People who want light exercise at home, often in a flat with little room, need a mini stepper. The user stands on two pedals and shifts weight from foot to foot. As one pedal sinks steadily, the other must come up under the other foot. Two elastic resistance bands with handles work the arms at the same time. The user wants to see the steps and the time, and to change the step height by hand, without tools.

The stepper is used indoors, on hard floors and carpet, by people who sweat. It is carried out of a cupboard and put back, so size and mass matter. It must not mark the floor or tip when the user steps on. Small children may be in the home.

| Need | Target or limit |
|---|---|
| Yearly volume | 100,000 |
| Factory cost | at most 35 euros |
| User | up to 136 kg (300 lb), all of it on one pedal, with no lasting bend |
| Endurance | 20,000 steps at that mass without a crack |
| Session | 20 minutes at 40 steps a minute |
| Heel travel, low to high pedal | adjustable from 160 mm or less to 230 mm or more |
| Flat tread for each foot | at least 240 x 100 mm |
| Size without bands, one pedal fully up | at most 430 x 350 mm, 400 mm high |
| Mass | at most 9 kg |
| Arm exercise | pull of 100 N on each band |
| Step count | every even stroke of half the full travel or more |
| Any button or coin cell | kept from children to UL 4200A |

The designer's answer:

**1. What one heavy foot does**

The heaviest user puts 136 × 9.81, or about 1,335 N, on one pedal. I place the middle of the foot 193 mm behind the pedal's axle, and take 272 mm for someone who stands on the heels. The foot's middle drops about 150 mm at the largest step, so each step turns 1,335 × 0.15 = 200 J into heat. At 40 steps a minute that is about 133 W.

**2. A post, one beam and two cross tubes**

A 3 mm steel plate at the size limit, 430 x 350 mm, weighs 3.5 kg, and has about a sixth of the section modulus of the beam I choose. Two 50.8 x 2 mm floor tubes and a 45 x 30 x 2.5 mm beam weigh about 2.2 kg, so the mass limit decides for them.

The tubes stand 327 mm apart. A 48 mm square post leans back 15.5 degrees, so the beam meets it squarely and runs down to the rear tube. The beam is 45 mm wide because the post's side walls begin 21.5 mm from its middle; a beam under 43 mm would push only on the thin wall between them. That matters for endurance. The pedals' outer edges, 153 mm from the middle, lie inside the ends of the feet at 159 mm.

The pedals reach about 35 mm behind the line on which the rear tube stands. On the tube alone, a user who stands on the very end of them could tip the stepper. Two upright 5 mm plates, the props, are therefore welded behind the rear tube and stand in soft shoes, whose middles bear on the floor 12 mm behind the pedals' ends. There the line from shoe to foot runs about 120 mm from the middle, well outside the pedal's own middle at 92 mm. A tip test on hard floor and carpet has to confirm it. With all 1,335 N on one shoe, its prop sees 66 MPa. The prop's 5 x 18 mm end then presses on the shoe with 1,335 / 90 = 15 MPa, which is much for a soft plastic. The end needs a wider foot, and a load test has to show that it neither cuts through the shoe nor marks the floor.

**3. Two pedals on one axle**

A 25 mm axle through the post carries both arms on nylon bushes. Each arm is a 40 x 25 x 2.5 mm tube of S355. Even if the whole moment reached the hub, 1,335 N × 272 mm over 2,300 mm³ gives 158 MPa, against a yield of 355. The bumpers' M4 screws take lock nuts inside the arm.

The pedals are ribbed polypropylene, 122 mm wide, with a flat tread about 261 mm long behind a low toe cup. Two steel straps across each arm take their screws.

**4. One pedal lifts the other**

A rocker between the arms would need a ball joint at each end of two links, because its ends swing sideways. A wire rope round one pulley does the same work with two plain eyes, and costs less. Levers under the hubs pull the rope at a radius of 66 mm. The rope runs at a radius of 47 mm on the pulley, nearly in line with its eyes 46 mm from the middle.

With the weight shared evenly and on the heels, the rope carries 667 × 272 / 66 = 2,750 N. Its two runs put 5,500 N on the pulley's mount. That pull acts 42.5 mm below the beam's axis and alone bends it with 234 Nm, or 71 MPa.

**5. Step height by moving the pulley**

Adjustable stops would need setting on both sides. One knob that draws the pulley back raises both pedals. Rubber bumpers under the arms land on the rear tube and end each stroke at 8.8 degrees below level, so a higher start means a longer stroke. Moving the pulley 9.6 mm changes the swing from 24 to 48 degrees and the heel's travel from 141 to 273 mm.

The rope tilts the pulley's fork at every step, which would work a plain nut loose. The knob therefore holds an 18 mm bronze barrel nut, which the rope pulls 0.9 mm deep into an 8 mm notch in an 8 mm plate. It clicks in every half turn. The M12 stem rolls in the bronze.

**6. Resistance that turns the work into heat**

A friction brake on the 38 mm hub would need 1,335 × 193 / 19 = 13,600 N of drag, and a magnetic brake needs gearing that the cost aim won't bear. I use one oil damper per arm. It acts 101 mm from the axle with the pedal down and 75 mm with it fully up, where the foot's own lever is shorter too. With the foot at its usual place it carries 1,335 × 193 / 100 = 2,580 N, or 53 bar on a 25 mm bore. Standing on the heels can reach about 75, which a rating of 70 bar would not cover. The damper is therefore rated at 100 bar, at which the 1.5 mm liner wall sees 83 MPa. A pressure test of the whole damper has to prove that rating.

Sinking forces oil through a 1 mm bleed and a 0.4 mm port; rising opens a disc and a ball valve. At 53 bar the bleed passes 50 to 60 ml/s, so a full stroke of 32 ml takes about 0.6 s, not a step's 1.5 s. Both holes must shrink, and the pressure they leave above the piston must be added to the 75 bar. A second tube round the liner stores the oil that the rod displaces.

**7. Counting, and a cell behind a screw**

A magnet on one lever passes a reed switch on the post. Each closing and each opening counts as a step. The counter sits in the post's top and runs on a CR2032. It has a four-digit display and a button; the electronics that count steps and keep time aren't in the model yet. The cell lies behind a sliding hatch with a captive screw, in the underside of a case that must first be pulled out of the post.

**8. Bands on fixed rings**

A 5 mm wire ring is welded on each arm between hub and toe cup, where it moves least. At 100 N its two legs see 100 × 25.4 / 24.5 = 104 MPa.

**Making 100,000 a year**

- Tubes, beam, post, hubs and arms: sawn from stock sections, coped, MIG welded in jigs, then powder coated. Bearing fits are masked; how their bare steel stands up to sweat has to be tested.
- Lugs, props, levers, gussets, clevises, straps, fork and knob plate: stamped, with rounded free corners and bend radii of one thickness.
- Pedals, bushes, pulley, knob, caps, shoes and counter housing: injection moulded, with draft and even walls. Bumpers are compression moulded.
- Stem and damper base: cold headed. The stem's thread is rolled.
- Damper liner and shell: cut tube with lead-ins for the seals. Rod, piston, guide and foot valve are turned.
- Bought: rope with eyes, cord, fasteners, sintered pulley bush, seals, display, cell, reed switch, magnet and quick links.

**Assembly**

1. Weld and coat the frame and both arms.
2. Build each damper's inner cartridge under oil, put it into the filled shell and roll the lip shut.
3. Press the bushes into the hubs; fit the bumpers with their nuts, then plugs, magnet and pedals.
4. Fit the feet, the props' shoes and the reed switch.
5. Lay the rope in the pulley, bolt it into the fork, pass the stem through its plate and add knob, stop washer and screw.
6. Bolt the greased rope eyes to the levers, slide the arms on the axle, and add washers, screws and caps.
7. Bolt in the dampers.
8. Build the counter, plug in the reed switch and push the counter into the post.
9. Thread the bands, hook them on and cycle the stepper under load.

**Check against the brief**

| Target | Verdict |
|---|---|
| 35 euros | Not costed; a priced parts list has to settle it before release. Stock tube, stampings, one rope and passive dampers serve it; the thicker walls, the props, the larger dampers and the lower stress at the welds add to it. |
| 136 kg on one pedal | To be tested. The main sections stay below yield, but I expect local yielding at weld toes and at the arm's coped edge, which need more steel first. |
| 20,000 steps | To be tested. I estimate 60,000 to 190,000 for the frame welds. |
| 20-minute session | Missed: I expect hot oil to call for a rest after 15 to 20 minutes. The dampers need more oil and a larger shell, sized by a heat run at 133 W; that adds mass. |
| Heel travel | Met: 141 to 273 mm in a straight line, or 140 to about 260 mm in height, against 160 and 230. |
| Tread | Met: a flat of about 248 x 100 mm fits between the curved toe cup and the rounded heel, against 240 x 100. |
| Size | Met: 416 x 318 mm with the props, 361 mm high with a pedal fully up, against 430 x 350 and 400. |
| 9 kg | To be weighed, and tight: estimated 8.8 kg as drawn, which leaves 0.2 kg for the larger dampers and any more steel at the welds. I doubt that this is enough, since the thicker walls alone took 0.9 kg. Other pieces must get lighter, or the buyer must allow more, which is still to be asked. |
| 100 N bands | To be tested. The ring's 104 MPa is below its yield of 355; cord and crimps are unproven. |
| Step count | To be tested. Shorter strokes may be missed. |
| UL 4200A | To be tested on samples. |

The trade-offs, of which I can't accept the first:

- **Weld life.** With walls of 1.5 mm on the floor tubes and 1.8 mm on beam and arms, the frame welds might last only 30,000 steps, under 40 full sessions for the heaviest user. Walls of 2 and 2.5 mm cost about 0.9 kg and raise the section moduli by 29%. Life goes with about the cube of that, or 2.1 times, which still makes only about 75 sessions at the low end. A weld that breaks can throw the user, so frame and arms need still lower stress at the welds, sized by a fatigue test over the stepper's whole life. That will cost more mass and money.
- **Uneven motion.** At the highest setting the raised pedal tilts to 40 degrees, and near the end of the stroke it moves 66 / 27 = 2.4 times as fast as the lower one. With 485 N on its heel there and the rest on the lower heel, the rope carries 485 × 196 / 27 = 3,500 N and the pulley's mount 7,000 N, which a proof load has to cover. This stays open: 230 mm of travel needs less tilt, so the top setting must come down unless trials show that feet stay put.
- **Damper room.** With the bumper squeezed 5 mm, the rod's tip stops only about 4 mm above the foot valve.
- **Heel overhang.** The props that carry a user on the pedals' very ends add 25 mm to the length, which leaves 430 − 416 = 14 mm.

The model that follows has neither the larger dampers nor the lower stress at the welds. I won't release it until both are in, with the other changes named above.

design.py (build123d, millimetres) builds the pieces and their assembly, and ends with product, the parts list, where each made piece names the folder of its shop programs. Its other words: bodies: what moves as one, the first standing still; joins: how the copies of a body hold; joints: a tree, each at 0 in the pose drawn; after: joints that move first; holds_by: the pair that keeps a setting, or hand, or load; stops: copies that meet at the end of a range; loops: pins that close a linkage; couples: gears, screws, belts and cables; cables: drawn only; order: each copy with the way it comes from, and how far; show: about six seconds of the product at work; carries: the load of its use; yearly: how many are made in a year; spec: the ratings, loads, sizes and flows of such a product; turn: leaves its place by turning. Part 1 of 2:

FILE: design.py
"""Mini stepper with two oil dampers, a rope linkage, a step counter and two resistance bands."""
from math import asin, atan2, cos, degrees, hypot, radians, sin, sqrt, tan

from build123d import *


# Frame. On the post: y runs back along the beam, z up the post from the front tube's axis.
WIDTH, SPAN = 318, 327
TUBE_D, TUBE_WALL = 50.8, 2
FOOT_D, FOOT_L, FOOT_END, FOOT_GROOVES = 58, 41, 3, 24
TUBE_L = WIDTH - 2 * FOOT_END
LEAN, POST_W, POST_WALL, POST_TOP, POST_FOOT = 15.5, 48, 2.5, 130, 10
BOX_R = 3  # corners of the rectangular tubes
AXLE_D, AXLE_UP = 25, 107
AXLE_TAP, AXLE_DRILL, AXLE_WELD = 19, 24, 2.5  # depths for M8, and the leg of the weld to the post
WELD_ROOM = AXLE_WELD + 1.7  # what the inner bush leaves free for that bead, along the axle and on the post
BEAM_W, BEAM_H, BEAM_WALL, BEAM_RISE, VENT_D, VENT_Y = 45, 30, 2.5, 7.5, 4, 250  # wide enough to bear on the post's side walls
BEAM_UP, BEAM_END = SPAN * sin(radians(LEAN)) + BEAM_RISE, SPAN * cos(radians(LEAN))
BEAM_L = BEAM_END - 13.5
LUG_T, LUG_R, LUG_ROOT, LUG_PIN, LUG_RISE, PIN_HOLE = 2.5, 9.5, 26, 41, 4, 8.3
PROP_X, PROP_T, PROP_ROOT, PROP_END, TONGUE_L, SHOE_WALL, SHOE_H = 107, 5, 15, 56, 18, 4, 12  # root and end are measured from the rear tube's axis

# Arms. On an arm: y runs from the axle to the heel, z is square to the tread.
TRACK, POSE = 92, (-3.3, 29.6)  # half the distance between the pedals; left and right arm's angle
HUB_D, HUB_BORE, HUB_OUT = 38, 32, 120
COLLAR_T, FLANGE_T, BUSH_L, BUSH_PLAY, END_PLAY = 3.5, 1.5, 18, 0.4, 1  # flanges of the inner and the outer bush
HUB_IN, AXLE_END = POST_W / 2 + COLLAR_T, HUB_OUT + FLANGE_T + END_PLAY
RETAINER_D, RETAINER_T, CAP_H = 32, 2, 12
ARM_W, ARM_H, ARM_WALL, ARM_TOP, ARM_START, ARM_END = 40, 25, 2.5, 8, 7, 322
ARM_UNDER = ARM_TOP - ARM_H
LEVER_X, LEVER_T, LEVER_R = 51, 4, 11
LEVER_HOLES = ((-3, -66), (8, -42))
# The magnet faces the reed switch at -4 degrees and is only 5 mm past it on the bumper, so the reed stays shut through the foot of every stroke.
# It opens at about 8 degrees going up and shuts at about 6 coming down, near mid stroke at any height; the counter takes each change as one step.
MAGNET_AT, MAGNET_D, MAGNET_H = (-9, -51.5), 6, 3
CLEVIS_Y, CLEVIS_DROP, CLEVIS_W = 224, 20, 22
STRAP_YS, STRAP_L, STRAP_W, STRAP_T, STRAP_HOLE_X = (123, 263), 88, 32, 2.5, 35
BUMPER_Y, BUMPER_D, BUMPER_H, BUMPER_FLOOR, BUMPER_HOLE = 307, 26, 14, 4, 4.5
WING_T, WING_FOOT, WING_X, WING_FLARE, WING_TOP_X = 4, -21, 33, 18, 46  # the arm plug's flange, which flares up to the heel
RING_WIRE, RING_R, RING_SIDE, RING_FLARE, RING_TILT = 5, 12, 5.5, 5, 45
RING_Y, RING_BEND, RING_GAP = 24, 7.5, 0.5  # its bar lies between hub and toe cup, where the hub stiffens the arm's wall
RING_BAR = 2 * ((RING_R - RING_BEND) * cos(radians(RING_FLARE)) - RING_SIDE * sin(radians(RING_FLARE)))
RING_L = RING_BEND + RING_R + (RING_R - RING_BEND) * sin(radians(RING_FLARE)) + RING_SIDE * cos(radians(RING_FLARE))

# Pedal
PEDAL_W, TOE, HEEL, HEEL_R, NOSE_L, PEDAL_WALL = 122, 26, 333, 18, 60, 3
DECK, CUP_TOP, CUP_Y, CUP_R, SKIRT_TOE, SKIRT_HEEL = 22, 38, 68, 125, 12.5, 0
TREAD_Y, TREAD_R, TREAD_PITCH, TREAD_FIRST, TREAD_HALF, RIDGES = 193, 68, 9.3, 38, 53, 11
RIDGE_W, RIDGE_H, STUD_D, STUD_H, DECK_R = 2.4, 1.5, 5, 2.5, 1.2
STUD_ROWS = ((28, 50, 6, 15), (20, 45, 0, 13), (12.5, 30, 0, 9), (4.5, 18, 0, 5))  # arcs: y of the crown, x and y of the ends, studs
RIB_T, RIB_YS, RIB_X = 1.8, range(95, 306, 14), 17

PULLEY_D, PULLEY_W, PULLEY_Y, PULLEY_DROP, PULLEY_RIBS, ROPE_D, ROPE_R, GROOVE_HALF = 102, 18, 112, 27.5, 18, 6, 47, 5.6
PULLEY_UP = BEAM_UP - BEAM_H / 2 - PULLEY_DROP
SPACER_D, SPACER_WALL, SPACER_PLAY, BRONZE_D, BRONZE_L = 14, 1.8, 0.06, 20, 18  # a sintered bush of DIN 1850 runs on the spacer
FORK_T, FORK_GAP, FORK_W, FORK_REACH, FORK_ROLL, M10_HOLE = 3, 19, 24, 55, 17, 10.5  # it rolls with the rope, which keeps the groove in line
COLLAR_D, COLLAR_H, STEM_D, STEM_BLANK, STEM_NECK, STEM_L, STEM_PITCH = 20, 3, 12, 10.9, 3, 37.5, 1.75  # the collar ends the travel short of the levers' dead centre
PLATE_T, PLATE_W, PLATE_WAIST, PLATE_R, PLATE_HOLE, NOTCH_W = 8, 53, 43, 18, (13.5, 12.5), 8
GUSSET_T, GUSSET_L, GUSSET_TOE, GUSSET_FOOT, GUSSET_TOP = 3, 33, 9, 10, 46
KNOB_D, KNOB_H, KNOB_LOBES = 37, 22, 6
BARREL_D, BARREL_L, BARREL_Z, KNOB_BOSS, KNOB_LIFT = 18, 24, 5.5, 16, 1
STOP_D, STOP_TAP, STOP_DRILL = 18, 11, 14  # the washer on the stem's end, and depths for its M6 screw
ADJUST = 5.5 * STEM_PITCH  # the knob clicks in at each half turn
STEM_Y = PULLEY_Y + FORK_REACH + FORK_T
PLATE_Y = STEM_Y + COLLAR_H + KNOB_LIFT
KNOB_Y = PLATE_Y + PLATE_T + sqrt(BARREL_D ** 2 - NOTCH_W ** 2) / 2 - BARREL_Z
KNOB_TRAVEL = STEM_Y + COLLAR_H + STEM_L - KNOB_Y - KNOB_BOSS
ROPE_BUSH_D, ROPE_BUSH_WALL, ROPE_BUSH_L, ROPE_EYE_L, WASHER_T = 13, 2.4, 7, 25, 1.6

# Damper: z runs from the lower pin toward the upper one. Going down, disc and ball shut and the oil is forced through bleed and port;
# going up, both open. Its fill is 85 ml of ISO VG 46 oil
EYE_D, EYE_BORE, EYE_L, EYE_FLANGE, EYE_LAND = 20, 16, 18, 2, 7
PIVOT_D, PIVOT_L, PIVOT_WALL, PIVOT_PLAY = 12, 22.6, 1.8, 0.2
CLEVIS_GAP = PIVOT_L + 0.7  # once lugs and clevises are coated, the sleeve slides in with 0.5 to spare, which the bolt draws shut
SHELL_D, SHELL_WALL, SHELL_START, LIP_Z, LIP_IN = 38, 1.2, 20, 175, 15.6
SHELL_SEAT, SHELL_SEAT_Z, LEAD_L, LEAD_W = 36, 165, 1.5, 0.55  # the bored seat of the guide, and the lead-in of 20 degrees for the O-rings
LINER_D, BORE, LINER_START, LINER_END, PORT_D, PORT_Z = 28, 25, 26, 163, 0.4, 35
BASE_FLOOR, WAIST_D, WAIST_L, VALVE_RIM, VALVE_TOP, INLET_D, INLET_Z = 16, 22, 6, 2, 32, 3, 20  # foot valve
SEAT_D, SEAT_Z, POCKET_D, BALL_D, BALL_LIFT, KEEPER_D, KEEPER_L = 3.5, 22.5, 6, 5, 1.2, 2.5, 24
BALL_Z = SEAT_Z + sqrt(BALL_D ** 2 - SEAT_D ** 2) / 2
KEEPER_Z = BALL_Z + BALL_LIFT + (BALL_D + KEEPER_D) / 2
NECK_D, NECK_TOP, GUIDE_STEP, SPIGOT_L, DRAIN_D, GUIDE_SEAL_Z = 30, 182, 4, 5, 2, 170.5
LIP_SEAL_D, LIP_SEAL_H = 18, 5
DRAIN_Z, SEAL_DRAIN_Y = LINER_END + GUIDE_STEP / 2, 7  # the guide's cross drain, and the hole from the seal's pocket down into it
ROD_BORE, ROD_D, ROD_SHOULDER, ROD_TIP, ROD_THREAD = 10, 9.9, 144, 24, 12
PISTON_H, PISTON_BORE, PISTON_NOSE, PISTON_SEAL, PORTS, PORT_R, PISTON_PORT, BLEED_D = 11, 6.1, 4, 3.5, 4, 7.25, 3, 1
BOSS_D, BOSS_H, DISC_D, DISC_T = 9, 1.5, 20, 0.5
CORD, GROOVE_W, GROOVE_H = 2, 2.65, 1.6  # O-rings of ISO 3601 and their grooves

# Counter: z = 0 is the top of the post.
BEZEL_W, RIM_H, COVER_T, CASE_DEEP, CASE_WALL = 51, 2.2, 1.8, 8, 1.5
BOARD_W, BOARD_T, BOARD_Z, COUNTER_SCREWS = 38, 1.2, -4.5, ((15.5, 15.5), (-15.5, -15.5))
BOARD_TOP = BOARD_Z + BOARD_T
SNAP_X, LEG_W, LEG_T, BARB, BARB_Z, WINDOW = 8, 10, 2.2, 0.8, AXLE_UP - POST_TOP - 4.7, 4
LCD_W, LCD_H, LCD_T, LCD_Y, ZEBRA_W, ZEBRA_L = 25, 14, 2.2, -5.5, 2, 28
BUTTON_AT, BUTTON_W, BUTTON_H, BUTTON_TOP, SWITCH_H, PLUNGER_D, CLICK = (0, 13), 10.5, 7, 5.3, 7, 3.5, 0.25
CELL_AT, CELL_D, CELL_H = (-8.8, 4.3), 20, 3.2  # CR2032 of IEC 60086, under the board
BAY_W, BAY_X, BAY_WALL, BAY_PLAY = CELL_D + 0.5, -20.5, 1.2, 0.2
HATCH_T, HATCH_Z, HATCH_SCREW, INSERT_D, INSERT_L, INSERT_BOSS = 1.2, -8.8, (-17, 17.5), 3, 3, 7  # an M2 screw in a brass insert, beside the bay's mouth
HATCH_PLAY, LEDGE_XS, LEDGE_W, LEDGE_T = 0.15, (-19.5, -4.5), 1.2, 1  # the hatch slides in on two ledges
LEDGE_Z = HATCH_Z - HATCH_T - 0.1
CAPTIVE_D, CAPTIVE_PITCH, CAPTIVE_L, CAPTIVE_WAIST = 2, 0.4, 8, 1.4  # the hatch's screw
CAPTIVE_BOSS, CAPTIVE_BORE, CAPTIVE_WEB = 5, 2.4, 1.5  # the boss that keeps it has a web, tapped M2
CAPTIVE_Z = HATCH_Z + INSERT_L - CAPTIVE_L
CONTACT_T, CONTACT_W, CONTACT_X, CONTACT_L, CONTACT_UP, CONTACT_DIP = 0.4, 5, 6.5, 10, 3.6, 5
CONTACT_KICK, CONTACT_TIP, CONTACT_PINS, CONTACT_PIN = 30, 1.2, 3, (0.9, 2)
SOCKET_AT, SOCKET, SOCKET_PITCH, PLUG_H = (-7, -16), (5.9, 4.5, 6), 2, 2  # JST PH, two poles
SENSOR_AT, SENSOR_D, SENSOR_OUT, SENSOR_IN = (1.5, 55), 8, 17, 10

# Bands
BAND_D, LINK_WIRE, LINK_R, LINK_L, LINK_ROLL = 6, 3, 6, 32, 35
GRIP_D, GRIP_WALL, GRIP_L, HANDLE_D, HANDLE_BORE, HANDLE_RIM, HANDLE_L = 29, 4, 101, 22, 17, 26, 108
BELL_D, BELL_BAND, BELL_L, BELL_NECK, BELL_WALL = 33, 13, 33, 12, 2
SLEEVE_L, CRIMP_D, CRIMP_WALL, CRIMP_L = 30, 11, 0.7, 9
SLEEVES = (((6, -43, 23), 25, 12), ((3, -37, 15), 18, 0))  # on the arm: place, droop and swing
HANDLES = (((-259, 117), 26), ((-359, -55), 64))  # on the floor: middle and heading
BELLS = (((-225, 66), -64), ((-285, -80), -52))
BAND_RUNS = (  # from the sleeve to the bell
    [(-66, -93, 123), (-53, -145, 98), (-29, -178, 68), (-12, -193, 36), (-28, -186, 10), (-65, -172, 4), (-132, -136, 3), (-181, -78, 4), (-203, -20, 11)],
    [(80, -85, 85), (72, -138, 58), (58, -180, 33), (31, -190, 13), (-20, -194, 4), (-81, -187, 3), (-153, -162, 3), (-223, -134, 11)])
BAND_LOOPS = (([(-250, 73, 16), (-279, 78, 15)], [(-212, 94, 17), (-198, 117, 17)]), ([(-310, -80, 16), (-350, -101, 15)], [(-283, -44, 16), (-299, -13, 16)]))  # from the bell to each end of the handle

# Mouldings: a seat is straight over its land, and has draft beyond it. Nylon is TIGHT a side, soft plastic has SQUEEZE.
LAND, DRAFT, TIGHT, SQUEEZE = 3, tan(radians(0.6)), 0.045, 0.3

UP = (Align.CENTER, Align.CENTER, Align.MIN)
DOWN = (Align.CENTER, Align.CENTER, Align.MAX)


def turned(*profile, blends=()):
    """A profile of (radius, z) revolved about Z; blends are (corner, radius)."""
    with BuildPart() as body:
        with BuildSketch(Plane.XZ) as section:
            Polygon(*profile, align=None)
            for corner, radius in blends:
                fillet(section.vertices().sort_by_distance((*profile[corner], 0))[0], radius)
        revolve(axis=Axis.Z)
    return body.part


def tube(d, wall, length, align=UP):
    with BuildPart() as body:
        Cylinder(d / 2, length, align=align)
        Cylinder(d / 2 - wall, length, align=align, mode=Mode.SUBTRACT)
    return body.part


def box_tube(plane, w, h, wall, length):
    with BuildPart() as body:
        with BuildSketch(plane):
            RectangleRounded(w, h, BOX_R)
            RectangleRounded(w - 2 * wall, h - 2 * wall, BOX_R - wall, mode=Mode.SUBTRACT)
        extrude(amount=length)
    return body.part


def channel(gap, t, reach, width, hole):
    """A U of strip, bent at a radius of t, with its back toward +Z and a pin hole along X at the origin."""
    with BuildPart() as body:
        with BuildSketch(Plane.XZ) as section:
            with Locations((0, reach + t)):
                Rectangle(gap + 2 * t, reach + t + width, align=(Align.CENTER, Align.MAX))
            with Locations((0, reach)):
                Rectangle(gap, reach + width, align=(Align.CENTER, Align.MAX), mode=Mode.SUBTRACT)
            fillet(section.vertices().group_by(Axis.Y)[-2], t)
            fillet(section.vertices().group_by(Axis.Y)[-1], 2 * t)
        extrude(amount=width / 2, both=True)
        with BuildSketch(Plane.YZ):
            Circle(width / 2)
            Rectangle(width, reach + t, align=(Align.CENTER, Align.MIN))
            Circle(hole / 2, mode=Mode.SUBTRACT)
        extrude(amount=gap, both=True, mode=Mode.INTERSECT)
    return body.part


def flanged_bush(bore, seat, length, flange_d, flange_t, land, mouth=0.4):
    """Its wall is even, so under load it lies on its seat from end to end. Once assembled, its flange is shut in."""
    inner, outer, lead, taper = bore / 2, seat / 2 + TIGHT, 0.4, DRAFT * (length - land)
    return turned((inner + taper + mouth, -flange_t), (flange_d / 2, -flange_t), (flange_d / 2 - 0.05, 0), (outer, 0), (outer, land), (outer - taper, length - 1), (outer - taper - lead, length),
                  (inner, length), (inner, length - land), (inner + taper + 0.03, mouth - flange_t))


def tapped_hole(d, core, tap, drill):
    return turned((0, 0), (d / 2, 0), (d / 2, -tap), (core / 2, -tap), (core / 2, -drill), (0, -drill - 0.3 * core))


def grip_ribs(w, h, spread):
    """Eight narrow ribs below z = 0, which hold a plug in a tube of w x h inside."""
    with BuildPart() as ribs:
        with BuildSketch():
            with GridLocations(spread, h - 1, 2, 2):
                Rectangle(1.5, 1 + 2 * SQUEEZE)
            with GridLocations(w - 1, spread * h / w, 2, 2):
                Rectangle(1 + 2 * SQUEEZE, 1.5)
        extrude(amount=-LAND)
        extrude(ribs.faces().group_by(Axis.Z)[0], amount=LAND, taper=6)
    return ribs.part


# ---- Frame

def make_base_tube():
    return tube(TUBE_D, TUBE_WALL, TUBE_L, Align.CENTER)


def make_foot_cap():
    r, bore, taper = FOOT_D / 2, TUBE_D / 2, FOOT_L * tan(radians(1))
    with BuildPart() as cap:
        add(turned((bore - 0.1, 0), (r, 0), (r - taper, FOOT_L), (0, FOOT_L), (0, FOOT_L - FOOT_END), (bore - 0.5, FOOT_L - FOOT_END), blends=[(2, 2)]))
        with PolarLocations(r, FOOT_GROOVES, 180 / FOOT_GROOVES):
            with Locations(Pos(-0.1, 0, 1.5) * Rot(0, -1, 0)):
                Cone(0.9, 1.3, FOOT_L, align=UP, mode=Mode.SUBTRACT)
    return cap.part


def make_post():
    with BuildPart() as post:
        add(box_tube(Plane.XY.offset(POST_FOOT), POST_W, POST_W, POST_WALL, POST_TOP - POST_FOOT))
        with BuildSketch(Plane.YZ):
            Circle(TUBE_D / 2)
            with Locations((0, AXLE_UP)):
                Circle(AXLE_D / 2)
        extrude(amount=POST_W, both=True, mode=Mode.SUBTRACT)
        with BuildSketch(Plane.YZ), Locations(SENSOR_AT):
            Circle(SENSOR_D / 2)
        extrude(amount=POST_W, mode=Mode.SUBTRACT)
    return post.part


def make_beam():
    with BuildPart() as beam:
        add(box_tube(Plane.XZ.offset(-BEAM_L), BEAM_W, BEAM_H, BEAM_WALL, BEAM_L - POST_W / 2))
        with BuildSketch(Plane.YZ), Locations((BEAM_END, -BEAM_RISE)):
            Circle(TUBE_D / 2)
        extrude(amount=BEAM_W, both=True, mode=Mode.SUBTRACT)
        with Locations((0, VENT_Y)):
            Cylinder(VENT_D / 2, BEAM_H, align=DOWN, mode=Mode.SUBTRACT)
    return beam.part


def make_axle():
    with BuildPart() as axle:
        Cylinder(AXLE_D / 2, 2 * AXLE_END)
        chamfer(axle.edges().filter_by(GeomType.CIRCLE), 1)
        for end in (Pos(0, 0, AXLE_END), Pos(0, 0, -AXLE_END) * Rot(180, 0, 0)):
            add(end * tapped_hole(8, 6.8, AXLE_TAP, AXLE_DRILL), mode=Mode.SUBTRACT)
    return axle.part


def make_lug():
    with BuildPart() as lug:
        with BuildSketch():
            Circle(LUG_R)
            Polygon((0, -LUG_R), (0, LUG_R), (-LUG_PIN / 2, LUG_ROOT / 2), (-LUG_PIN / 2, -LUG_ROOT / 2), align=None)
            Circle(PIN_HOLE / 2, mode=Mode.SUBTRACT)
            with Locations((-LUG_PIN, 0)):
                Circle(TUBE_D / 2, mode=Mode.SUBTRACT)
        extrude(amount=LUG_T)
    return lug.part


def make_prop():
    """Welded behind the rear tube. Its tongue stands in a shoe behind the pedals' ends, so that a user there can't tip the stepper."""
    foot, under = SHOE_WALL - FOOT_D / 2, SHOE_H + 4 - FOOT_D / 2
    with BuildPart() as prop:
        with BuildSketch() as outline:
            Polygon((PROP_ROOT, PROP_ROOT), (PROP_ROOT, under), (PROP_END - TONGUE_L, under), (PROP_END - TONGUE_L, foot), (PROP_END, foot), (PROP_END, under + 8), align=None)
            fillet(outline.vertices().sort_by(Axis.X)[2:], PROP_T / 2)
            Circle(TUBE_D / 2, mode=Mode.SUBTRACT)
        extrude(amount=PROP_T)
    return prop.part


def make_shoe():
    """Pushed up over the prop's tongue, which it grips."""
    with BuildPart() as shoe:
        with BuildSketch():
            RectangleRounded(PROP_T + 2 * SHOE_WALL, TONGUE_L + 2 * SHOE_WALL, 3)
        extrude(amount=SHOE_H, taper=1)
        with BuildSketch(Plane.XY.offset(SHOE_H)):
            Rectangle(PROP_T - SQUEEZE, TONGUE_L - SQUEEZE)
        extrude(amount=SHOE_WALL - SHOE_H, taper=1, mode=Mode.SUBTRACT)
    return shoe.part


def make_knob_plate():
    """The rope pulls the knob's barrel nut into the notch, which keeps it from turning and lets the stem rock."""
    side = [(PLATE_WAIST / 2, -PLATE_R), (PLATE_WAIST / 2, 0), (PLATE_W / 2, GUSSET_FOOT), (PLATE_W / 2, PULLEY_DROP)]
    with BuildPart() as plate:
        with BuildSketch() as outline:
            Polygon(*side, *[(-x, y) for x, y in side[::-1]], align=None)
            fillet(outline.vertices().filter_by_position(Axis.Y, -PLATE_R, 0), 12)
            fillet(outline.vertices().filter_by_position(Axis.Y, GUSSET_FOOT, PULLEY_DROP), 2)
            SlotOverall(*PLATE_HOLE, rotation=90, mode=Mode.SUBTRACT)
            RectangleRounded(BARREL_L + 4, NOTCH_W, 2, mode=Mode.SUBTRACT)
        extrude(amount=PLATE_T)
    return plate.part


def make_gusset():
    """Laps the beam's side, and props the knob plate against the rope."""
    with BuildPart() as gusset:
        with BuildSketch() as outline:
            Polygon((0, GUSSET_FOOT), (0, GUSSET_TOP), (-GUSSET_L, GUSSET_TOP), (-GUSSET_L, GUSSET_TOP - 4), (-GUSSET_TOE, GUSSET_FOOT), align=None)
            fillet(outline.vertices(), GUSSET_T / 2)
        extrude(amount=GUSSET_T)
    return gusset.part


# ---- Arms and pedals

def make_hub():
    return tube(HUB_D, (HUB_D - HUB_BORE) / 2, HUB_OUT - HUB_IN)


def make_hub_bush():
    return flanged_bush(AXLE_D + BUSH_PLAY, HUB_BORE, BUSH_L, HUB_D, FLANGE_T, LAND)

def make_inner_bush():
    """Its flange bears on the post, and its countersunk mouth clears the axle's weld."""
    return flanged_bush(AXLE_D + BUSH_PLAY, HUB_BORE, BUSH_L, HUB_D, COLLAR_T, LAND, WELD_ROOM)


def make_axle_cap():
    """Its sleeve grips the knurled head of the ISO 4762 M8 screw."""
    r, head, under = HUB_D / 2, 6.5 - SQUEEZE, CAP_H - 2.5
    return turned((r - 2.3, 0.3), (r, 0.3), (r - 0.3, CAP_H - 1.5), (head + 0.5, CAP_H), (head, CAP_H - 2.6), (head, CAP_H - 2.6 - LAND), (head + 0.4, RETAINER_T), (head + 1.8, RETAINER_T), (head + 2, under), (r - 2.6, under - 1), blends=[(2, 5), (9, 2.5)])


def make_arm():
    with BuildPart() as arm:
        add(box_tube(Plane((0, ARM_START, ARM_TOP - ARM_H / 2), (1, 0, 0), (0, 1, 0)), ARM_W, ARM_H, ARM_WALL, ARM_END - ARM_START))
        with BuildSketch(Plane.YZ):
            Circle(HUB_D / 2)
        extrude(amount=ARM_W, both=True, mode=Mode.SUBTRACT)
        with Locations((0, BUMPER_Y, ARM_UNDER)):
            Cylinder(BUMPER_HOLE / 2, 4 * ARM_WALL, mode=Mode.SUBTRACT)
    return arm.part


def make_lever():
    y, z = LEVER_HOLES[0]
    with BuildPart() as lever:
        with BuildSketch() as outline:
            Polygon((y - LEVER_R, 0), (y - LEVER_R, z - LEVER_R), (y + LEVER_R - 1, z - LEVER_R), (39, -20), (16, 4), align=None)
            fillet(outline.vertices().group_by(Axis.Y)[0], LEVER_R)
            fillet(outline.vertices().sort_by(Axis.X)[-1], 8)
            Circle(HUB_D / 2, mode=Mode.SUBTRACT)
            with Locations(*LEVER_HOLES):
                Circle(PIN_HOLE / 2, mode=Mode.SUBTRACT)
        extrude(amount=LEVER_T)
    return lever.part


def make_clevis():
    return channel(CLEVIS_GAP, LUG_T, CLEVIS_DROP - LUG_T, CLEVIS_W, PIN_HOLE)


def make_strap():
    with BuildPart() as strap:
        with BuildSketch():
            RectangleRounded(STRAP_L, STRAP_W, 5)
            with GridLocations(2 * STRAP_HOLE_X, 0, 2, 1):
                Circle(2, mode=Mode.SUBTRACT)
        extrude(amount=STRAP_T)
    return strap.part

def make_arm_plug():
    """Shuts the arm's end. Its wings prop the corners of the pedal's heel, and the pedal's long ribs lie between them."""
    w, h, under, notch = ARM_W - 2 * ARM_WALL, ARM_H - 2 * ARM_WALL, DECK - PEDAL_WALL, RIB_X + RIB_T
    side = [(WING_X, WING_FOOT), (WING_X + WING_FLARE, WING_FOOT + WING_FLARE), (WING_TOP_X, under), (notch + 2, under), (notch, ARM_TOP)]
    with BuildPart() as plug:
        with BuildSketch() as outline:
            with Locations((0, ARM_H / 2 - ARM_TOP)):
                Polygon(*side, *[(-x, z) for x, z in side[::-1]], align=None)
            corners = outline.vertices().sort_by(Axis.Y)
            fillet(corners[:4], 8)
            fillet(outline.vertices().group_by(Axis.Y)[-1], 3)
        extrude(amount=WING_T, taper=2)
        with BuildSketch():
            RectangleRounded(w - 0.3, h - 0.3, 3)
        extrude(amount=-10, taper=1)  # ends short of the bumper's nut
        add(grip_ribs(w, h, 20))
        with BuildSketch(Plane.XY.offset(-10)):
            RectangleRounded(w - 4.4, h - 4.4, 1.5)
        extrude(amount=10, taper=1, mode=Mode.SUBTRACT)
    return plug.part


def make_bumper():
    """The heaviest user squeezes it by 5 mm; its screw's head lies 7.8 deep."""
    r = BUMPER_D / 2
    return turned((2.2, 0), (r, 0), (r - 1, BUMPER_H), (5.5, BUMPER_H), (5, BUMPER_FLOOR), (2.2, BUMPER_FLOOR), blends=[(2, 2)])


def pedal_form(wall):
    """The pedal as a full lump, less a wall: lofted through its outlines, then cut down to the deck behind the toe cup."""
    high, waist = CUP_TOP - wall, TOE + NOSE_L
    with BuildPart() as form:
        for share in (-0.05, 0.15, 0.35, 0.55, 0.7, 0.82, 0.91, 0.96, 0.985):
            draft = share * high * tan(radians(1.5))
            half = (PEDAL_W / 2 - wall) * (1 - share ** 4) ** (1 / 4) - draft
            nose = (NOSE_L - wall) * (1 - share ** 3) ** (1 / 3) - draft
            heel = HEEL - PEDAL_W / 2 + half
            with BuildSketch(Plane.XY.offset(share * high)):
                with BuildLine():
                    FilletPolyline((half, waist), (half, heel), (-half, heel), (-half, waist), radius=HEEL_R - wall)
                    Bezier((-half, waist), (-half, waist - 0.9 * nose), (-0.4 * half, waist - 1.06 * nose), (0.4 * half, waist - 1.06 * nose), (half, waist - 0.9 * nose), (half, waist))
                make_face()
        loft()
        with Locations((0, CUP_Y + CUP_R, DECK - wall)):
            Cone(CUP_R + wall, CUP_R + wall + 5, 30, align=UP, mode=Mode.SUBTRACT)
            Box(2 * PEDAL_W, HEEL, 30, align=(Align.CENTER, Align.MIN, Align.MIN), mode=Mode.SUBTRACT)
        if not wall:
            deck = form.faces().filter_by(Plane.XY).sort_by(Axis.Z)[1]
            fillet(deck.edges().filter_by(GeomType.BSPLINE), DECK_R)
    return form.part


SKIRT = Plane((0, TOE, SKIRT_TOE), (1, 0, 0), (0, SKIRT_TOE - SKIRT_HEEL, HEEL - TOE))


def make_pedal():
    under, seat, sweep_angle = DECK - PEDAL_WALL, ARM_TOP + STRAP_T, degrees(asin(TREAD_HALF / TREAD_R))
    screws = [(x, y) for x in (-STRAP_HOLE_X, STRAP_HOLE_X) for y in STRAP_YS]
    halves = [Pos(0, TREAD_Y) * Rot(0, 0, turn) * Pos(0, TREAD_FIRST - TREAD_R) for turn in (0, 180)]
    studs = [Pos(0, TREAD_Y, DECK) * Rot(0, 0, turn) * Pos(ThreePointArc((-x, y), (0, crown), (x, y)) @ (k / (count - 1)))
             for turn in (0, 180) for crown, x, y, count in STUD_ROWS for k in range(count if y else count - 1)]
    with BuildLine() as ridge:
        CenterArc((0, 0), TREAD_R, 90 - sweep_angle, 2 * sweep_angle)
    with BuildPart() as ribs:
        with BuildSketch(Plane.YZ), Locations(*[(y, DECK - 1) for y in RIB_YS]):
            Trapezoid(RIB_T, DECK - 1 - ARM_TOP, 89.3, rotation=180, align=(Align.CENTER, Align.MIN))
        extrude(amount=PEDAL_W / 2 - PEDAL_WALL, both=True)
        with BuildSketch(Plane.XZ.offset(PEDAL_WALL - HEEL)), Locations((-RIB_X, DECK - 1), (RIB_X, DECK - 1)):
            Trapezoid(RIB_T, DECK - 1 - ARM_TOP, 89.3, rotation=180, align=(Align.CENTER, Align.MIN))
        extrude(amount=HEEL - PEDAL_WALL - RIB_YS[0])
        with BuildSketch(Plane.XZ):
            Polygon((-PEDAL_W / 2, DECK), (-PEDAL_W / 2, seat + 2), (-ARM_W / 2, ARM_TOP), (ARM_W / 2, ARM_TOP), (PEDAL_W / 2, seat + 2), (PEDAL_W / 2, DECK), align=None)
        extrude(amount=-HEEL, mode=Mode.INTERSECT)
        with Locations(*[(0, y, seat) for y in STRAP_YS]):
            Box(PEDAL_W, STRAP_W + 10, 10, align=DOWN, mode=Mode.SUBTRACT)
    with BuildPart() as pedal:
        add(pedal_form(0))
        split(bisect_by=SKIRT)
        with BuildSketch(Plane.XY.offset(DECK)), Locations(*[half * Pos(0, k * TREAD_PITCH) for half in halves for k in range(RIDGES)]):
            SlotArc(ridge.wire(), RIDGE_W)
        extrude(amount=RIDGE_H)
        with Locations(*studs):
            add(turned((0, 0), (STUD_D / 2, 0), (STUD_D / 2 - 0.5, STUD_H), (0, STUD_H), blends=[(2, 1.5)]))
        add(pedal_form(PEDAL_WALL), mode=Mode.SUBTRACT)
        add(ribs.part)
        with Locations(*screws):
            add(turned((0, seat), (3.7, seat), (3.9, under), (0, under)))
            add(turned((0, seat), (1.4, seat), (1.4, under), (0, under)), mode=Mode.SUBTRACT)
    return pedal.part


def make_ring():
    """A D-ring for the band. Its bar lies along X and is welded on the arm from both sides, which also shuts its gap; it bears three times the band's pull across its plane."""
    with BuildPart() as ring:
        with BuildLine() as path:
            bar = Line((RING_GAP / 2, 0), (RING_BAR / 2, 0))
            corner = JernArc(bar @ 1, bar % 1, RING_BEND, 90 - RING_FLARE)
            side = PolarLine(corner @ 1, RING_SIDE, 90 - RING_FLARE)
            mirror(about=Plane.YZ)
            JernArc(side @ 1, side % 1, RING_R, 180 + 2 * RING_FLARE)
        with BuildSketch(Plane.YZ.offset(RING_GAP / 2)):
            Circle(RING_WIRE / 2)
        sweep(path=path.wire())
    return ring.part


# ---- Rope linkage

def make_pulley():
    r, hub, half, bore, groove = PULLEY_D / 2, BRONZE_D / 2 + 3.3, PULLEY_W / 2, BRONZE_D / 2 - TIGHT, ROPE_R - ROPE_D / 2
    upper = [(bore, half - 0.5), (bore + 0.3, half), (hub - 0.3, half), (hub, 1.7), (groove - 3.3, 1.7), (groove - 1, 5.5), (r - 0.1, 8.5), (r, GROOVE_HALF), (groove, 2.2)]
    with BuildPart() as pulley:
        add(turned(*upper, *[(x, -z) for x, z in upper[::-1]], blends=[(8, 3), (9, 3)]))
        with BuildPart(mode=Mode.PRIVATE) as rib:
            with BuildSketch(Plane.YZ.offset(hub - 1)):
                Polygon((-0.9, -5.5), (0.9, -5.5), (1.1, 0), (0.9, 5.5), (-0.9, 5.5), (-1.1, 0), align=None)
            extrude(amount=groove - hub + 0.5)
        with PolarLocations(0, PULLEY_RIBS):
            add(rib.part)
    return pulley.part


def make_pulley_spacer():
    return tube(SPACER_D - SPACER_PLAY, SPACER_WALL - SPACER_PLAY / 2, FORK_GAP, Align.CENTER)


def make_fork():
    return channel(FORK_GAP, FORK_T, FORK_REACH, FORK_W, M10_HOLE)


def make_stem():
    """A greased M12 stud, welded round its collar to the fork. A washer on its end stops the knob."""
    r, neck, end = STEM_D / 2, STEM_BLANK / 2, COLLAR_H + STEM_L
    with BuildPart() as stem:
        add(turned((0, 0), (COLLAR_D / 2, 0), (COLLAR_D / 2, COLLAR_H), (neck, COLLAR_H), (neck, COLLAR_H + STEM_NECK), (r, COLLAR_H + STEM_NECK), (r, end), (0, end)))
        with Locations((0, 0, end)):
            add(tapped_hole(6, 5, STOP_TAP, STOP_DRILL), mode=Mode.SUBTRACT)
    return stem.part


def make_knob_nut():
    """A barrel nut: round bar along X, tapped M12 across. It is of bearing bronze, since the stem rolls in it at every step."""
    with BuildPart() as barrel:
        Cylinder(BARREL_D / 2, BARREL_L, rotation=(0, 90, 0))
        Hole(STEM_D / 2)
    return barrel.part


def make_knob():
    """Moulded round the barrel nut, whose side stands out of its face."""
    r, bore, cradle = KNOB_D / 2, STEM_D / 2 + 0.5, KNOB_BOSS - BARREL_Z - 0.2
    with BuildSketch() as outline:
        Circle(r)
        with PolarLocations(r + 4.5, KNOB_LOBES):
            Circle(7, mode=Mode.SUBTRACT)
        fillet(outline.vertices(), 3)
    with BuildPart() as pocket:
        for z, share in ((KNOB_H, 0.85), (BARREL_Z - 2, 0.83)):
            with BuildSketch(Plane.XY.offset(z)):
                add(scale(outline.sketch, share, about=(0, 0, 0), mode=Mode.PRIVATE))
        loft()
        with BuildSketch(Plane.YZ), Locations((0, BARREL_Z)):
            Circle(cradle)
            Rectangle(2 * cradle, cradle, align=(Align.CENTER, Align.MAX))
        extrude(amount=r, both=True, mode=Mode.SUBTRACT)
        Cone(bore + 3, bore + 2.5, KNOB_BOSS, align=UP, mode=Mode.SUBTRACT)
    with BuildPart() as knob:
        for z, share in ((0, 1), (KNOB_H, 0.96)):
            with BuildSketch(Plane.XY.offset(z)):
                add(scale(outline.sketch, share, about=(0, 0, 0), mode=Mode.PRIVATE))
        loft()
        add(pocket.part, mode=Mode.SUBTRACT)
        with Locations((0, 0, BARREL_Z)):
            Cylinder(BARREL_D / 2, BARREL_L, rotation=(0, 90, 0), mode=Mode.SUBTRACT)
            Cone(bore, bore + 0.3, KNOB_H, align=UP, mode=Mode.SUBTRACT)
    return knob.part


def make_rope_bush():
    """The bolt clamps it between two washers. The rope's eye turns on it, packed with MoS2 lithium grease."""
    return tube(ROPE_BUSH_D, ROPE_BUSH_WALL, ROPE_BUSH_L, Align.CENTER)


def make_rope_eye():
    """The rope's swaged terminal; the rope leaves along +Y."""
    with BuildPart() as eye:
        with BuildSketch(Plane.YZ):
            Circle(10)
            Rectangle(14, 7, align=(Align.MIN, Align.CENTER))
            Circle(ROPE_BUSH_D / 2 + 0.15, mode=Mode.SUBTRACT)
        extrude(amount=ROPE_BUSH_L / 2 - 0.3, both=True)
        with BuildSketch(Plane.XZ.offset(-ROPE_EYE_L)):
            Circle(4.2)
        extrude(amount=ROPE_EYE_L - 10.5)
    return eye.part


# ---- Dampers

def make_eye():
    return tube(EYE_D, (EYE_D - EYE_BORE) / 2, EYE_L, Align.CENTER)


def make_eye_bush():
    return flanged_bush(PIVOT_D + PIVOT_PLAY, EYE_BORE, EYE_L / 2 - 0.3, EYE_D - 1, EYE_FLANGE, EYE_LAND)


def make_pivot_sleeve():
    """The bolt clamps it between the cheeks, and the eye's greased bushes turn on it."""
    return tube(PIVOT_D, PIVOT_WALL, PIVOT_L, Align.CENTER)


def make_damper_base():
    r, foot, top = SHELL_D / 2, EYE_D / 2, SHELL_START + 3
    spigot, socket = r - SHELL_WALL - 0.2, LINER_D / 2 + 0.05
    return turned((0, foot), (9, foot), (10.5, foot + 2), (r, foot + 2), (r, SHELL_START), (spigot, SHELL_START), (spigot, top), (socket, top), (socket, BASE_FLOOR), (0, BASE_FLOOR), blends=[(3, 6)])


def make_shell():
    """Its mouth is bored for the guide, and its lip is rolled over once the damper is filled."""
    r, bore, seat = SHELL_D / 2, SHELL_D / 2 - SHELL_WALL, SHELL_SEAT / 2
    top = LIP_Z + r - seat
    return turned((bore, SHELL_START), (r, SHELL_START), (r, top), (LIP_IN + LEAD_L, top), (LIP_IN, top - LEAD_W), (LIP_IN, LIP_Z), (seat, LIP_Z), (seat, SHELL_SEAT_Z), (bore, SHELL_SEAT_Z),
                  blends=[(2, 0.8 + r - seat), (6, 0.8)])


def make_liner():
    with BuildPart() as liner:
        add(turned((BORE / 2, LINER_START), (LINER_D / 2, LINER_START), (LINER_D / 2, LINER_END), (BORE / 2 + LEAD_W, LINER_END), (BORE / 2, LINER_END - LEAD_L)))
        with BuildSketch(Plane.XZ), Locations((0, PORT_Z)):  # lets out what the rod displaces, to the oil store between the tubes
            Circle(PORT_D / 2)
        extrude(amount=-LINER_D, mode=Mode.SUBTRACT)
    return liner.part


SPIGOT_R = BORE / 2 + 0.02  # foot valve and guide are pressed into the liner, which seals both its ends
GUIDE_R, PISTON_R, STEP_R = SHELL_SEAT / 2 - 0.05, BORE / 2 - 0.05, LINER_D / 2 + 1.5
GUIDE_GROOVE_R, PISTON_GROOVE_R = SHELL_SEAT / 2 - GROOVE_H, BORE / 2 - GROOVE_H


def make_foot_valve():
    """Its ball lets oil from the store into the bore. The liner shuts in the pin above the ball."""
    r, waist, low, point = LINER_D / 2, WAIST_D / 2, BASE_FLOOR + VALVE_RIM, tan(radians(31))
    seat, pocket = SEAT_D / 2, POCKET_D / 2
    with BuildPart() as valve:
        add(turned((0, BASE_FLOOR), (r, BASE_FLOOR), (r, low), (waist, low), (waist, low + WAIST_L), (r, low + WAIST_L), (r, LINER_START), (SPIGOT_R, LINER_START), (SPIGOT_R, VALVE_TOP - 0.5), (SPIGOT_R - 0.5, VALVE_TOP),
                   (pocket, VALVE_TOP), (pocket, SEAT_Z + (pocket - seat) * point), (seat, SEAT_Z), (seat, low + seat * point), (0, low)))
        with BuildSketch(Plane.YZ):
            with Locations((0, INLET_Z)):
                Circle(INLET_D / 2)
            with Locations((0, KEEPER_Z)):
                Circle(KEEPER_D / 2 + 0.025)
        extrude(amount=r, both=True, mode=Mode.SUBTRACT)
    return valve.part


def make_guide():
    foot, step = LINER_END - SPIGOT_L, LINER_END + GUIDE_STEP
    with BuildPart() as guide:
        add(turned((ROD_BORE / 2, foot), (SPIGOT_R - 0.5, foot), (SPIGOT_R, foot + 0.5), (SPIGOT_R, LINER_END), (STEP_R, LINER_END), (STEP_R, step), (GUIDE_R, step),
                   (GUIDE_R, LIP_Z - 1), (GUIDE_R - 1, LIP_Z), (NECK_D / 2, LIP_Z), (NECK_D / 2, NECK_TOP - 1), (NECK_D / 2 - 1, NECK_TOP), (ROD_BORE / 2, NECK_TOP)))
        with Locations((0, 0, GUIDE_SEAL_Z)):
            add(tube(SHELL_D, SHELL_D / 2 - GUIDE_GROOVE_R, GROOVE_W, Align.CENTER), mode=Mode.SUBTRACT)
        with Locations((0, 0, NECK_TOP)):
            Cylinder(LIP_SEAL_D / 2, LIP_SEAL_H, align=DOWN, mode=Mode.SUBTRACT)
        with BuildSketch(Plane.XZ), Locations((0, DRAIN_Z)):  # drains what passes the rod to the oil store
            Circle(DRAIN_D / 2)
        extrude(amount=SHELL_D, both=True, mode=Mode.SUBTRACT)
        with Locations((0, SEAL_DRAIN_Y, DRAIN_Z)):  # keeps the rod seal at the oil store's pressure
            Cylinder(DRAIN_D / 2, NECK_TOP - LIP_SEAL_H - DRAIN_Z, align=UP, mode=Mode.SUBTRACT)
    return guide.part


def make_rod():
    """z = 0 is the shoulder for the piston; the tip is threaded M6."""
    top = ROD_SHOULDER - EYE_D / 2
    return turned((0, -ROD_TIP), (2.3, -ROD_TIP), (3, 0.7 - ROD_TIP), (3, 0), (ROD_D / 2 - 0.5, 0), (ROD_D / 2, 1.5), (ROD_D / 2, top), (0, top))


def make_piston():
    land, nose = PISTON_NOSE - PISTON_H, DISC_D / 2 + 0.5
    with BuildPart() as piston:
        add(turned((PISTON_BORE / 2, -PISTON_H - BOSS_H), (BOSS_D / 2, -PISTON_H - BOSS_H), (BOSS_D / 2, -PISTON_H), (nose, -PISTON_H), (nose, land), (PISTON_R, land), (PISTON_R, 0), (PISTON_BORE / 2, 0)))
        with Locations((0, 0, -PISTON_SEAL)):
            add(tube(BORE, GROOVE_H, GROOVE_W, Align.CENTER), mode=Mode.SUBTRACT)
        with PolarLocations(PORT_R, PORTS):
            Cylinder(PISTON_PORT / 2, PISTON_H, align=DOWN, mode=Mode.SUBTRACT)
        with BuildSketch(Plane.YZ.offset(PORT_R)), Locations((0, land - PISTON_NOSE / 2)):  # the bleed past the shut disc
            Circle(BLEED_D / 2)
        extrude(amount=BORE, mode=Mode.SUBTRACT)
    return piston.part


def make_rod_seal():
    """A steel-cased oil seal, with its sealing lip toward the oil and a wiper lip outside."""
    r, lip, h = LIP_SEAL_D / 2 + 0.05, ROD_D / 2 - 0.3, LIP_SEAL_H
    return turned((r - 1.2, 0), (r, 0), (r, h), (lip + 0.15, h), (lip + 0.9, h - 1.5), (lip, 1), (lip + 0.7, 0.3), (lip + 1.6, 0.3), (lip + 1.9, h - 2), (r - 1.2, h - 2))


def make_valve_disc():
    return tube(DISC_D, (DISC_D - BOSS_D) / 2 - 0.1, DISC_T)


# ---- Counter

def snap_leg():
    """Hangs from the counter's case on the +Y side, and snaps past the axle; a finger's pull frees it to change the cell."""
    inner, tip = AXLE_D / 2 + 0.4, AXLE_D / 2 - BARB
    with BuildPart() as leg:
        with BuildSketch(Plane.YZ):
            Polygon((inner, -CASE_DEEP), (inner - 0.25, BARB_Z + 3), (tip, BARB_Z), (inner, BARB_Z - 3), (inner + LEG_T - 0.6, BARB_Z - 3), (inner + LEG_T, -CASE_DEEP), align=None)
        extrude(amount=LEG_W, both=True)
        with BuildSketch(Plane.XY.offset(-CASE_DEEP)):
            Rectangle(LEG_W, 2 * AXLE_D)
        extrude(amount=BARB_Z, taper=1, mode=Mode.INTERSECT)
    return leg.part


LEGS = [Pos(SNAP_X, 0, 0) * Rot(0, 0, turn) for turn in (0, 180)]
WINDOWS = [leg * Pos(0, AXLE_D / 2 + 0.4 - WINDOW / 2, -CASE_DEEP) for leg in LEGS]  # the mould reaches the barbs through these

def bay(wall, end):
    """The outline of the cell and its contact, with a wall round it; it runs out to the side as far as x = end."""
    with BuildSketch() as outline:
        with Locations(CELL_AT):
            Circle(BAY_W / 2 + wall)
            Rectangle(BAY_W, BAY_W + 2 * wall, align=(Align.MAX, Align.CENTER))
            Rectangle(CONTACT_X + 0.7 + wall - CELL_AT[0], CONTACT_W + 1 + 2 * wall, align=(Align.MIN, Align.CENTER))
        split(bisect_by=Plane.YZ.offset(end))
    return outline.sketch


def cell_rooms():
    """The bay, with its draft toward the board, and its mouth in the case's side, with its draft the other way."""
    top = BOARD_Z + BAY_PLAY
    with BuildPart() as room:
        with BuildSketch(Plane.XY.offset(top)):
            add(bay(DRAFT * (top - LEDGE_Z), BAY_X))
        extrude(amount=LEDGE_Z - top, taper=0.6)
    with BuildPart() as mouth:
        with BuildSketch(Plane.XY.offset(LEDGE_Z)), Locations((LEDGE_XS[0], CELL_AT[1])):
            Rectangle(2 * CASE_WALL, BAY_W + 2 * HATCH_PLAY, align=(Align.MAX, Align.CENTER))
        extrude(amount=top - LEDGE_Z, taper=0.6)
    return room.part, mouth.part

def make_counter_case():
    inside, floor = POST_W - 2 * POST_WALL, CASE_WALL - CASE_DEEP
    with BuildPart() as case:
        with BuildSketch():
            RectangleRounded(BEZEL_W, BEZEL_W, 3)
        extrude(amount=RIM_H, taper=4)
        with BuildSketch():
            RectangleRounded(inside - 0.6, inside - 0.6, 3)
        extrude(amount=-CASE_DEEP, taper=1)
        with Locations(*LEGS):
            add(snap_leg())
        with Locations(*WINDOWS):
            Box(LEG_W, WINDOW, CASE_WALL, align=UP, mode=Mode.SUBTRACT)
        with BuildSketch(Plane.XY.offset(RIM_H)):
            RectangleRounded(inside - 2 * CASE_WALL - 0.2, inside - 2 * CASE_WALL - 0.2, 1.5)
        extrude(amount=floor - RIM_H, taper=1, mode=Mode.SUBTRACT)
        with BuildSketch(Plane.XY.offset(floor)):
            with Locations(*COUNTER_SCREWS):
                Circle(2.5)
            with Locations((-COUNTER_SCREWS[1][0], COUNTER_SCREWS[1][1])):
                Circle(1)
        extrude(amount=BOARD_Z - floor)
        for end in (LEDGE_Z, BOARD_Z):
            with BuildSketch(Plane.XY.offset(-CASE_DEEP)):
                add(bay(BAY_WALL, BAY_X))
            extrude(amount=end + CASE_DEEP, taper=1)
        with Locations(HATCH_SCREW):
            add(turned((0, HATCH_Z), (INSERT_BOSS / 2, HATCH_Z), (INSERT_BOSS / 2, floor), (INSERT_BOSS / 2 - 0.05, BOARD_Z), (0, BOARD_Z)))
        add(cell_rooms(), mode=Mode.SUBTRACT)  # the cell slides in from the side, under its contact
        with BuildSketch(Plane.XY.offset(LEDGE_Z)):
            add(bay(BAY_WALL - 0.1, LEDGE_XS[0]))
            split(bisect_by=Plane.YZ.offset(LEDGE_XS[1]), keep=Keep.BOTTOM)
            with Locations(CELL_AT):
                Rectangle(POST_W, BAY_W - 2 * LEDGE_W, mode=Mode.SUBTRACT)
        extrude(amount=LEDGE_T, dir=(0, 0, -1))
        with Locations((*HATCH_SCREW, HATCH_Z)):  # the way for the hatch's ear
            Box(INSERT_BOSS + 2 * HATCH_PLAY, 2 * INSERT_BOSS, CASE_DEEP, align=DOWN, mode=Mode.SUBTRACT)
        with BuildSketch(Plane.XY.offset(HATCH_Z)), Locations(SOCKET_AT):
            Rectangle(SOCKET[0] + 1.5, SOCKET[1] + 1.5)
        extrude(amount=BOARD_Z + BAY_PLAY - HATCH_Z, taper=0.6, mode=Mode.SUBTRACT)
        with Locations(*COUNTER_SCREWS):
            Hole(1.2)
        with Locations(HATCH_SCREW):
            Hole(INSERT_D / 2)
    return case.part


def make_cell_hatch():
    """Slides in on the case's ledges, flush with the bay's wall. Its tab shuts the bay's mouth: one end lies on a ledge, and the screw holds the other."""
    with BuildPart() as hatch:
        with BuildSketch(Plane.XY.offset(HATCH_Z)):
            add(bay(-HATCH_PLAY, BAY_X))
            with Locations(HATCH_SCREW):
                Circle(INSERT_BOSS / 2)
                Rectangle(INSERT_BOSS, INSERT_BOSS, align=(Align.CENTER, Align.MAX))
        extrude(amount=-HATCH_T)
        with BuildSketch(Plane.XY.offset(HATCH_Z)), Locations((BAY_X + 0.1, CELL_AT[1])):
            Rectangle(1.2, BAY_W - 0.6, align=(Align.MIN, Align.CENTER))
        extrude(amount=BOARD_Z - 0.5 - HATCH_Z, taper=1)
        with Locations((*HATCH_SCREW, HATCH_Z)):  # the screw's thread draws back into this boss, clear of the case
            Cone(CAPTIVE_BOSS / 2 - 0.1, CAPTIVE_BOSS / 2, HATCH_Z - CAPTIVE_Z, align=DOWN)
            CounterBoreHole(CAPTIVE_D / 2, CAPTIVE_BORE / 2, HATCH_Z - CAPTIVE_Z - CAPTIVE_WEB)
    return hatch.part


def make_hatch_screw():
    """Captive: its thread is wound once through the hatch's tapped web, in which its waist then turns freely."""
    with BuildPart() as captive:
        add(screw(CAPTIVE_D, CAPTIVE_L, 4, 1.6, domed=0.8))
        add(tube(CAPTIVE_BOSS, (CAPTIVE_BOSS - CAPTIVE_WAIST) / 2, CAPTIVE_L - INSERT_L, DOWN), mode=Mode.SUBTRACT)
    return captive.part


def make_counter_cover():
    with BuildPart() as cover:
        with BuildSketch(Plane.XY.offset(RIM_H)):
            RectangleRounded(BEZEL_W, BEZEL_W, 3)
        extrude(amount=COVER_T, taper=4)
        with BuildSketch(Plane.XY.offset(RIM_H)):
            with Locations((0, LCD_Y)):
                Rectangle(LCD_W - 3, LCD_H - 5)
            with Locations(BUTTON_AT):
                SlotOverall(BUTTON_W + 0.5, BUTTON_H + 0.5)
        extrude(amount=COVER_T, mode=Mode.SUBTRACT)
        with BuildSketch(Plane.XY.offset(RIM_H)), Locations((0, LCD_Y)):  # a fence round the display and its strips
            Rectangle(ZEBRA_L + 2.8, LCD_H + 2.8)
        extrude(amount=BOARD_TOP + 1.5 - RIM_H, taper=0.7)
        with BuildSketch(Plane.XY.offset(BOARD_TOP + 1.5)), Locations((0, LCD_Y)):
            Rectangle(LCD_W + 0.4, LCD_H + 0.4)
            with GridLocations(0, LCD_H - ZEBRA_W, 1, 2):
                Rectangle(ZEBRA_L + 0.4, ZEBRA_W + 0.4)
        extrude(amount=RIM_H - BOARD_TOP - 1.5, taper=0.7, mode=Mode.SUBTRACT)
        with Locations(*COUNTER_SCREWS):
            add(turned((0.87, BOARD_TOP), (2.3, BOARD_TOP), (2.4, RIM_H), (0.87, RIM_H)))
    return cover.part


def make_button():
    foot = RIM_H - 1.4
    with BuildPart() as button:
        with BuildSketch(Plane.XY.offset(foot)):
            RectangleRounded(BUTTON_W, BUTTON_H + 3, 3)
        extrude(amount=1)
        with BuildSketch(Plane.XY.offset(foot + 1)):
            SlotOverall(BUTTON_W - 0.1, BUTTON_H)
        extrude(amount=BUTTON_TOP - foot - 1, taper=2)
        fillet(button.edges().group_by(Axis.Z)[-1], 1)
        Cylinder((PLUNGER_D - SQUEEZE) / 2, BOARD_TOP + SWITCH_H, align=UP, mode=Mode.SUBTRACT)
    return button.part


def make_board():
    with BuildPart() as board:
        with BuildSketch():
            RectangleRounded(BOARD_W, BOARD_W, 2)
            with Locations(*COUNTER_SCREWS):
                Circle(1.2, mode=Mode.SUBTRACT)
            with Locations(SOCKET_AT), GridLocations(SOCKET_PITCH, 0, 2, 1):
                Circle(0.4, mode=Mode.SUBTRACT)
            with Locations((CONTACT_X, CELL_AT[1])), GridLocations(0, CONTACT_PINS, 1, 2):
                Circle(0.6, mode=Mode.SUBTRACT)
        extrude(amount=BOARD_T)
    return board.part


def make_contact():
    """A leaf on two solder pins, which presses the cell on the board's minus pad; its tip is turned up to let the cell in."""
    t, r = CONTACT_T, 3 * CONTACT_T
    with BuildPart() as contact:
        with BuildSketch(Plane.YZ):
            with BuildLine():
                riser = Line((0, -CONTACT_PIN[1]), (0, CONTACT_UP - r))
                knee = JernArc(riser @ 1, (0, 1), r + t / 2, -90 - CONTACT_DIP)
                leaf = PolarLine(knee @ 1, CONTACT_L, -CONTACT_DIP)
                kick = JernArc(leaf @ 1, leaf % 1, r + t / 2, CONTACT_KICK)
                PolarLine(kick @ 1, CONTACT_TIP, CONTACT_KICK - CONTACT_DIP)
            trace(line_width=t)
        extrude(amount=CONTACT_W / 2, both=True)
        with BuildSketch(Plane.XZ):
            Rectangle(CONTACT_W, 5, align=(Align.CENTER, Align.MAX))
            with GridLocations(CONTACT_PINS, 0, 2, 1):
                Rectangle(CONTACT_PIN[0], 10, mode=Mode.SUBTRACT)
        extrude(amount=t, both=True, mode=Mode.SUBTRACT)
    return contact.part


def block(w, d, h):
    with BuildPart() as body:
        Box(w, d, h, align=UP)
    return body.part


def disc(d, h):
    return turned((0, 0), (d / 2, 0), (d / 2, h), (0, h))


def make_socket():
    w, d, h = SOCKET
    with BuildPart() as socket:
        Box(w, d, h, align=UP)
        with Locations((0, 0, h)):
            Box(w - 1, d - 1, h - 1, align=DOWN, mode=Mode.SUBTRACT)
    return socket.part


def make_plug():
    """Crimped on the reed switch's leads; it passes through the sensor's hole in the post."""
    w, d, h = SOCKET
    with BuildPart() as plug:
        Box(w, d, PLUG_H, align=UP)
        Box(w - 1 + TIGHT, d - 1 + TIGHT, h - 1, align=DOWN)
    return plug.part


def make_sensor():
    """Two wings snap behind the post's wall."""
    r, catch, wing = SENSOR_D / 2 - 0.05, -POST_WALL - 0.05, 0.7
    with BuildPart() as sensor:
        add(turned((0, -SENSOR_IN), (r - 1.5, -SENSOR_IN), (r - 1.5, -1.5), (r, -1.5), (r, 0), (r + 1.5, 0), (r + 1.5, 1.5), (r, 1.5), (r, SENSOR_OUT), (0, SENSOR_OUT)))
        with BuildSketch(Plane.XZ):
            Polygon((0, -SENSOR_IN), (r - 0.4, -SENSOR_IN), (r + 0.4, catch), (r + 0.4 - wing, catch), (r - 0.3 - wing, 1 - SENSOR_IN), (0, 1 - SENSOR_IN), align=None)
            mirror(about=Plane.YZ)
        extrude(amount=1, both=True)
    return sensor.part
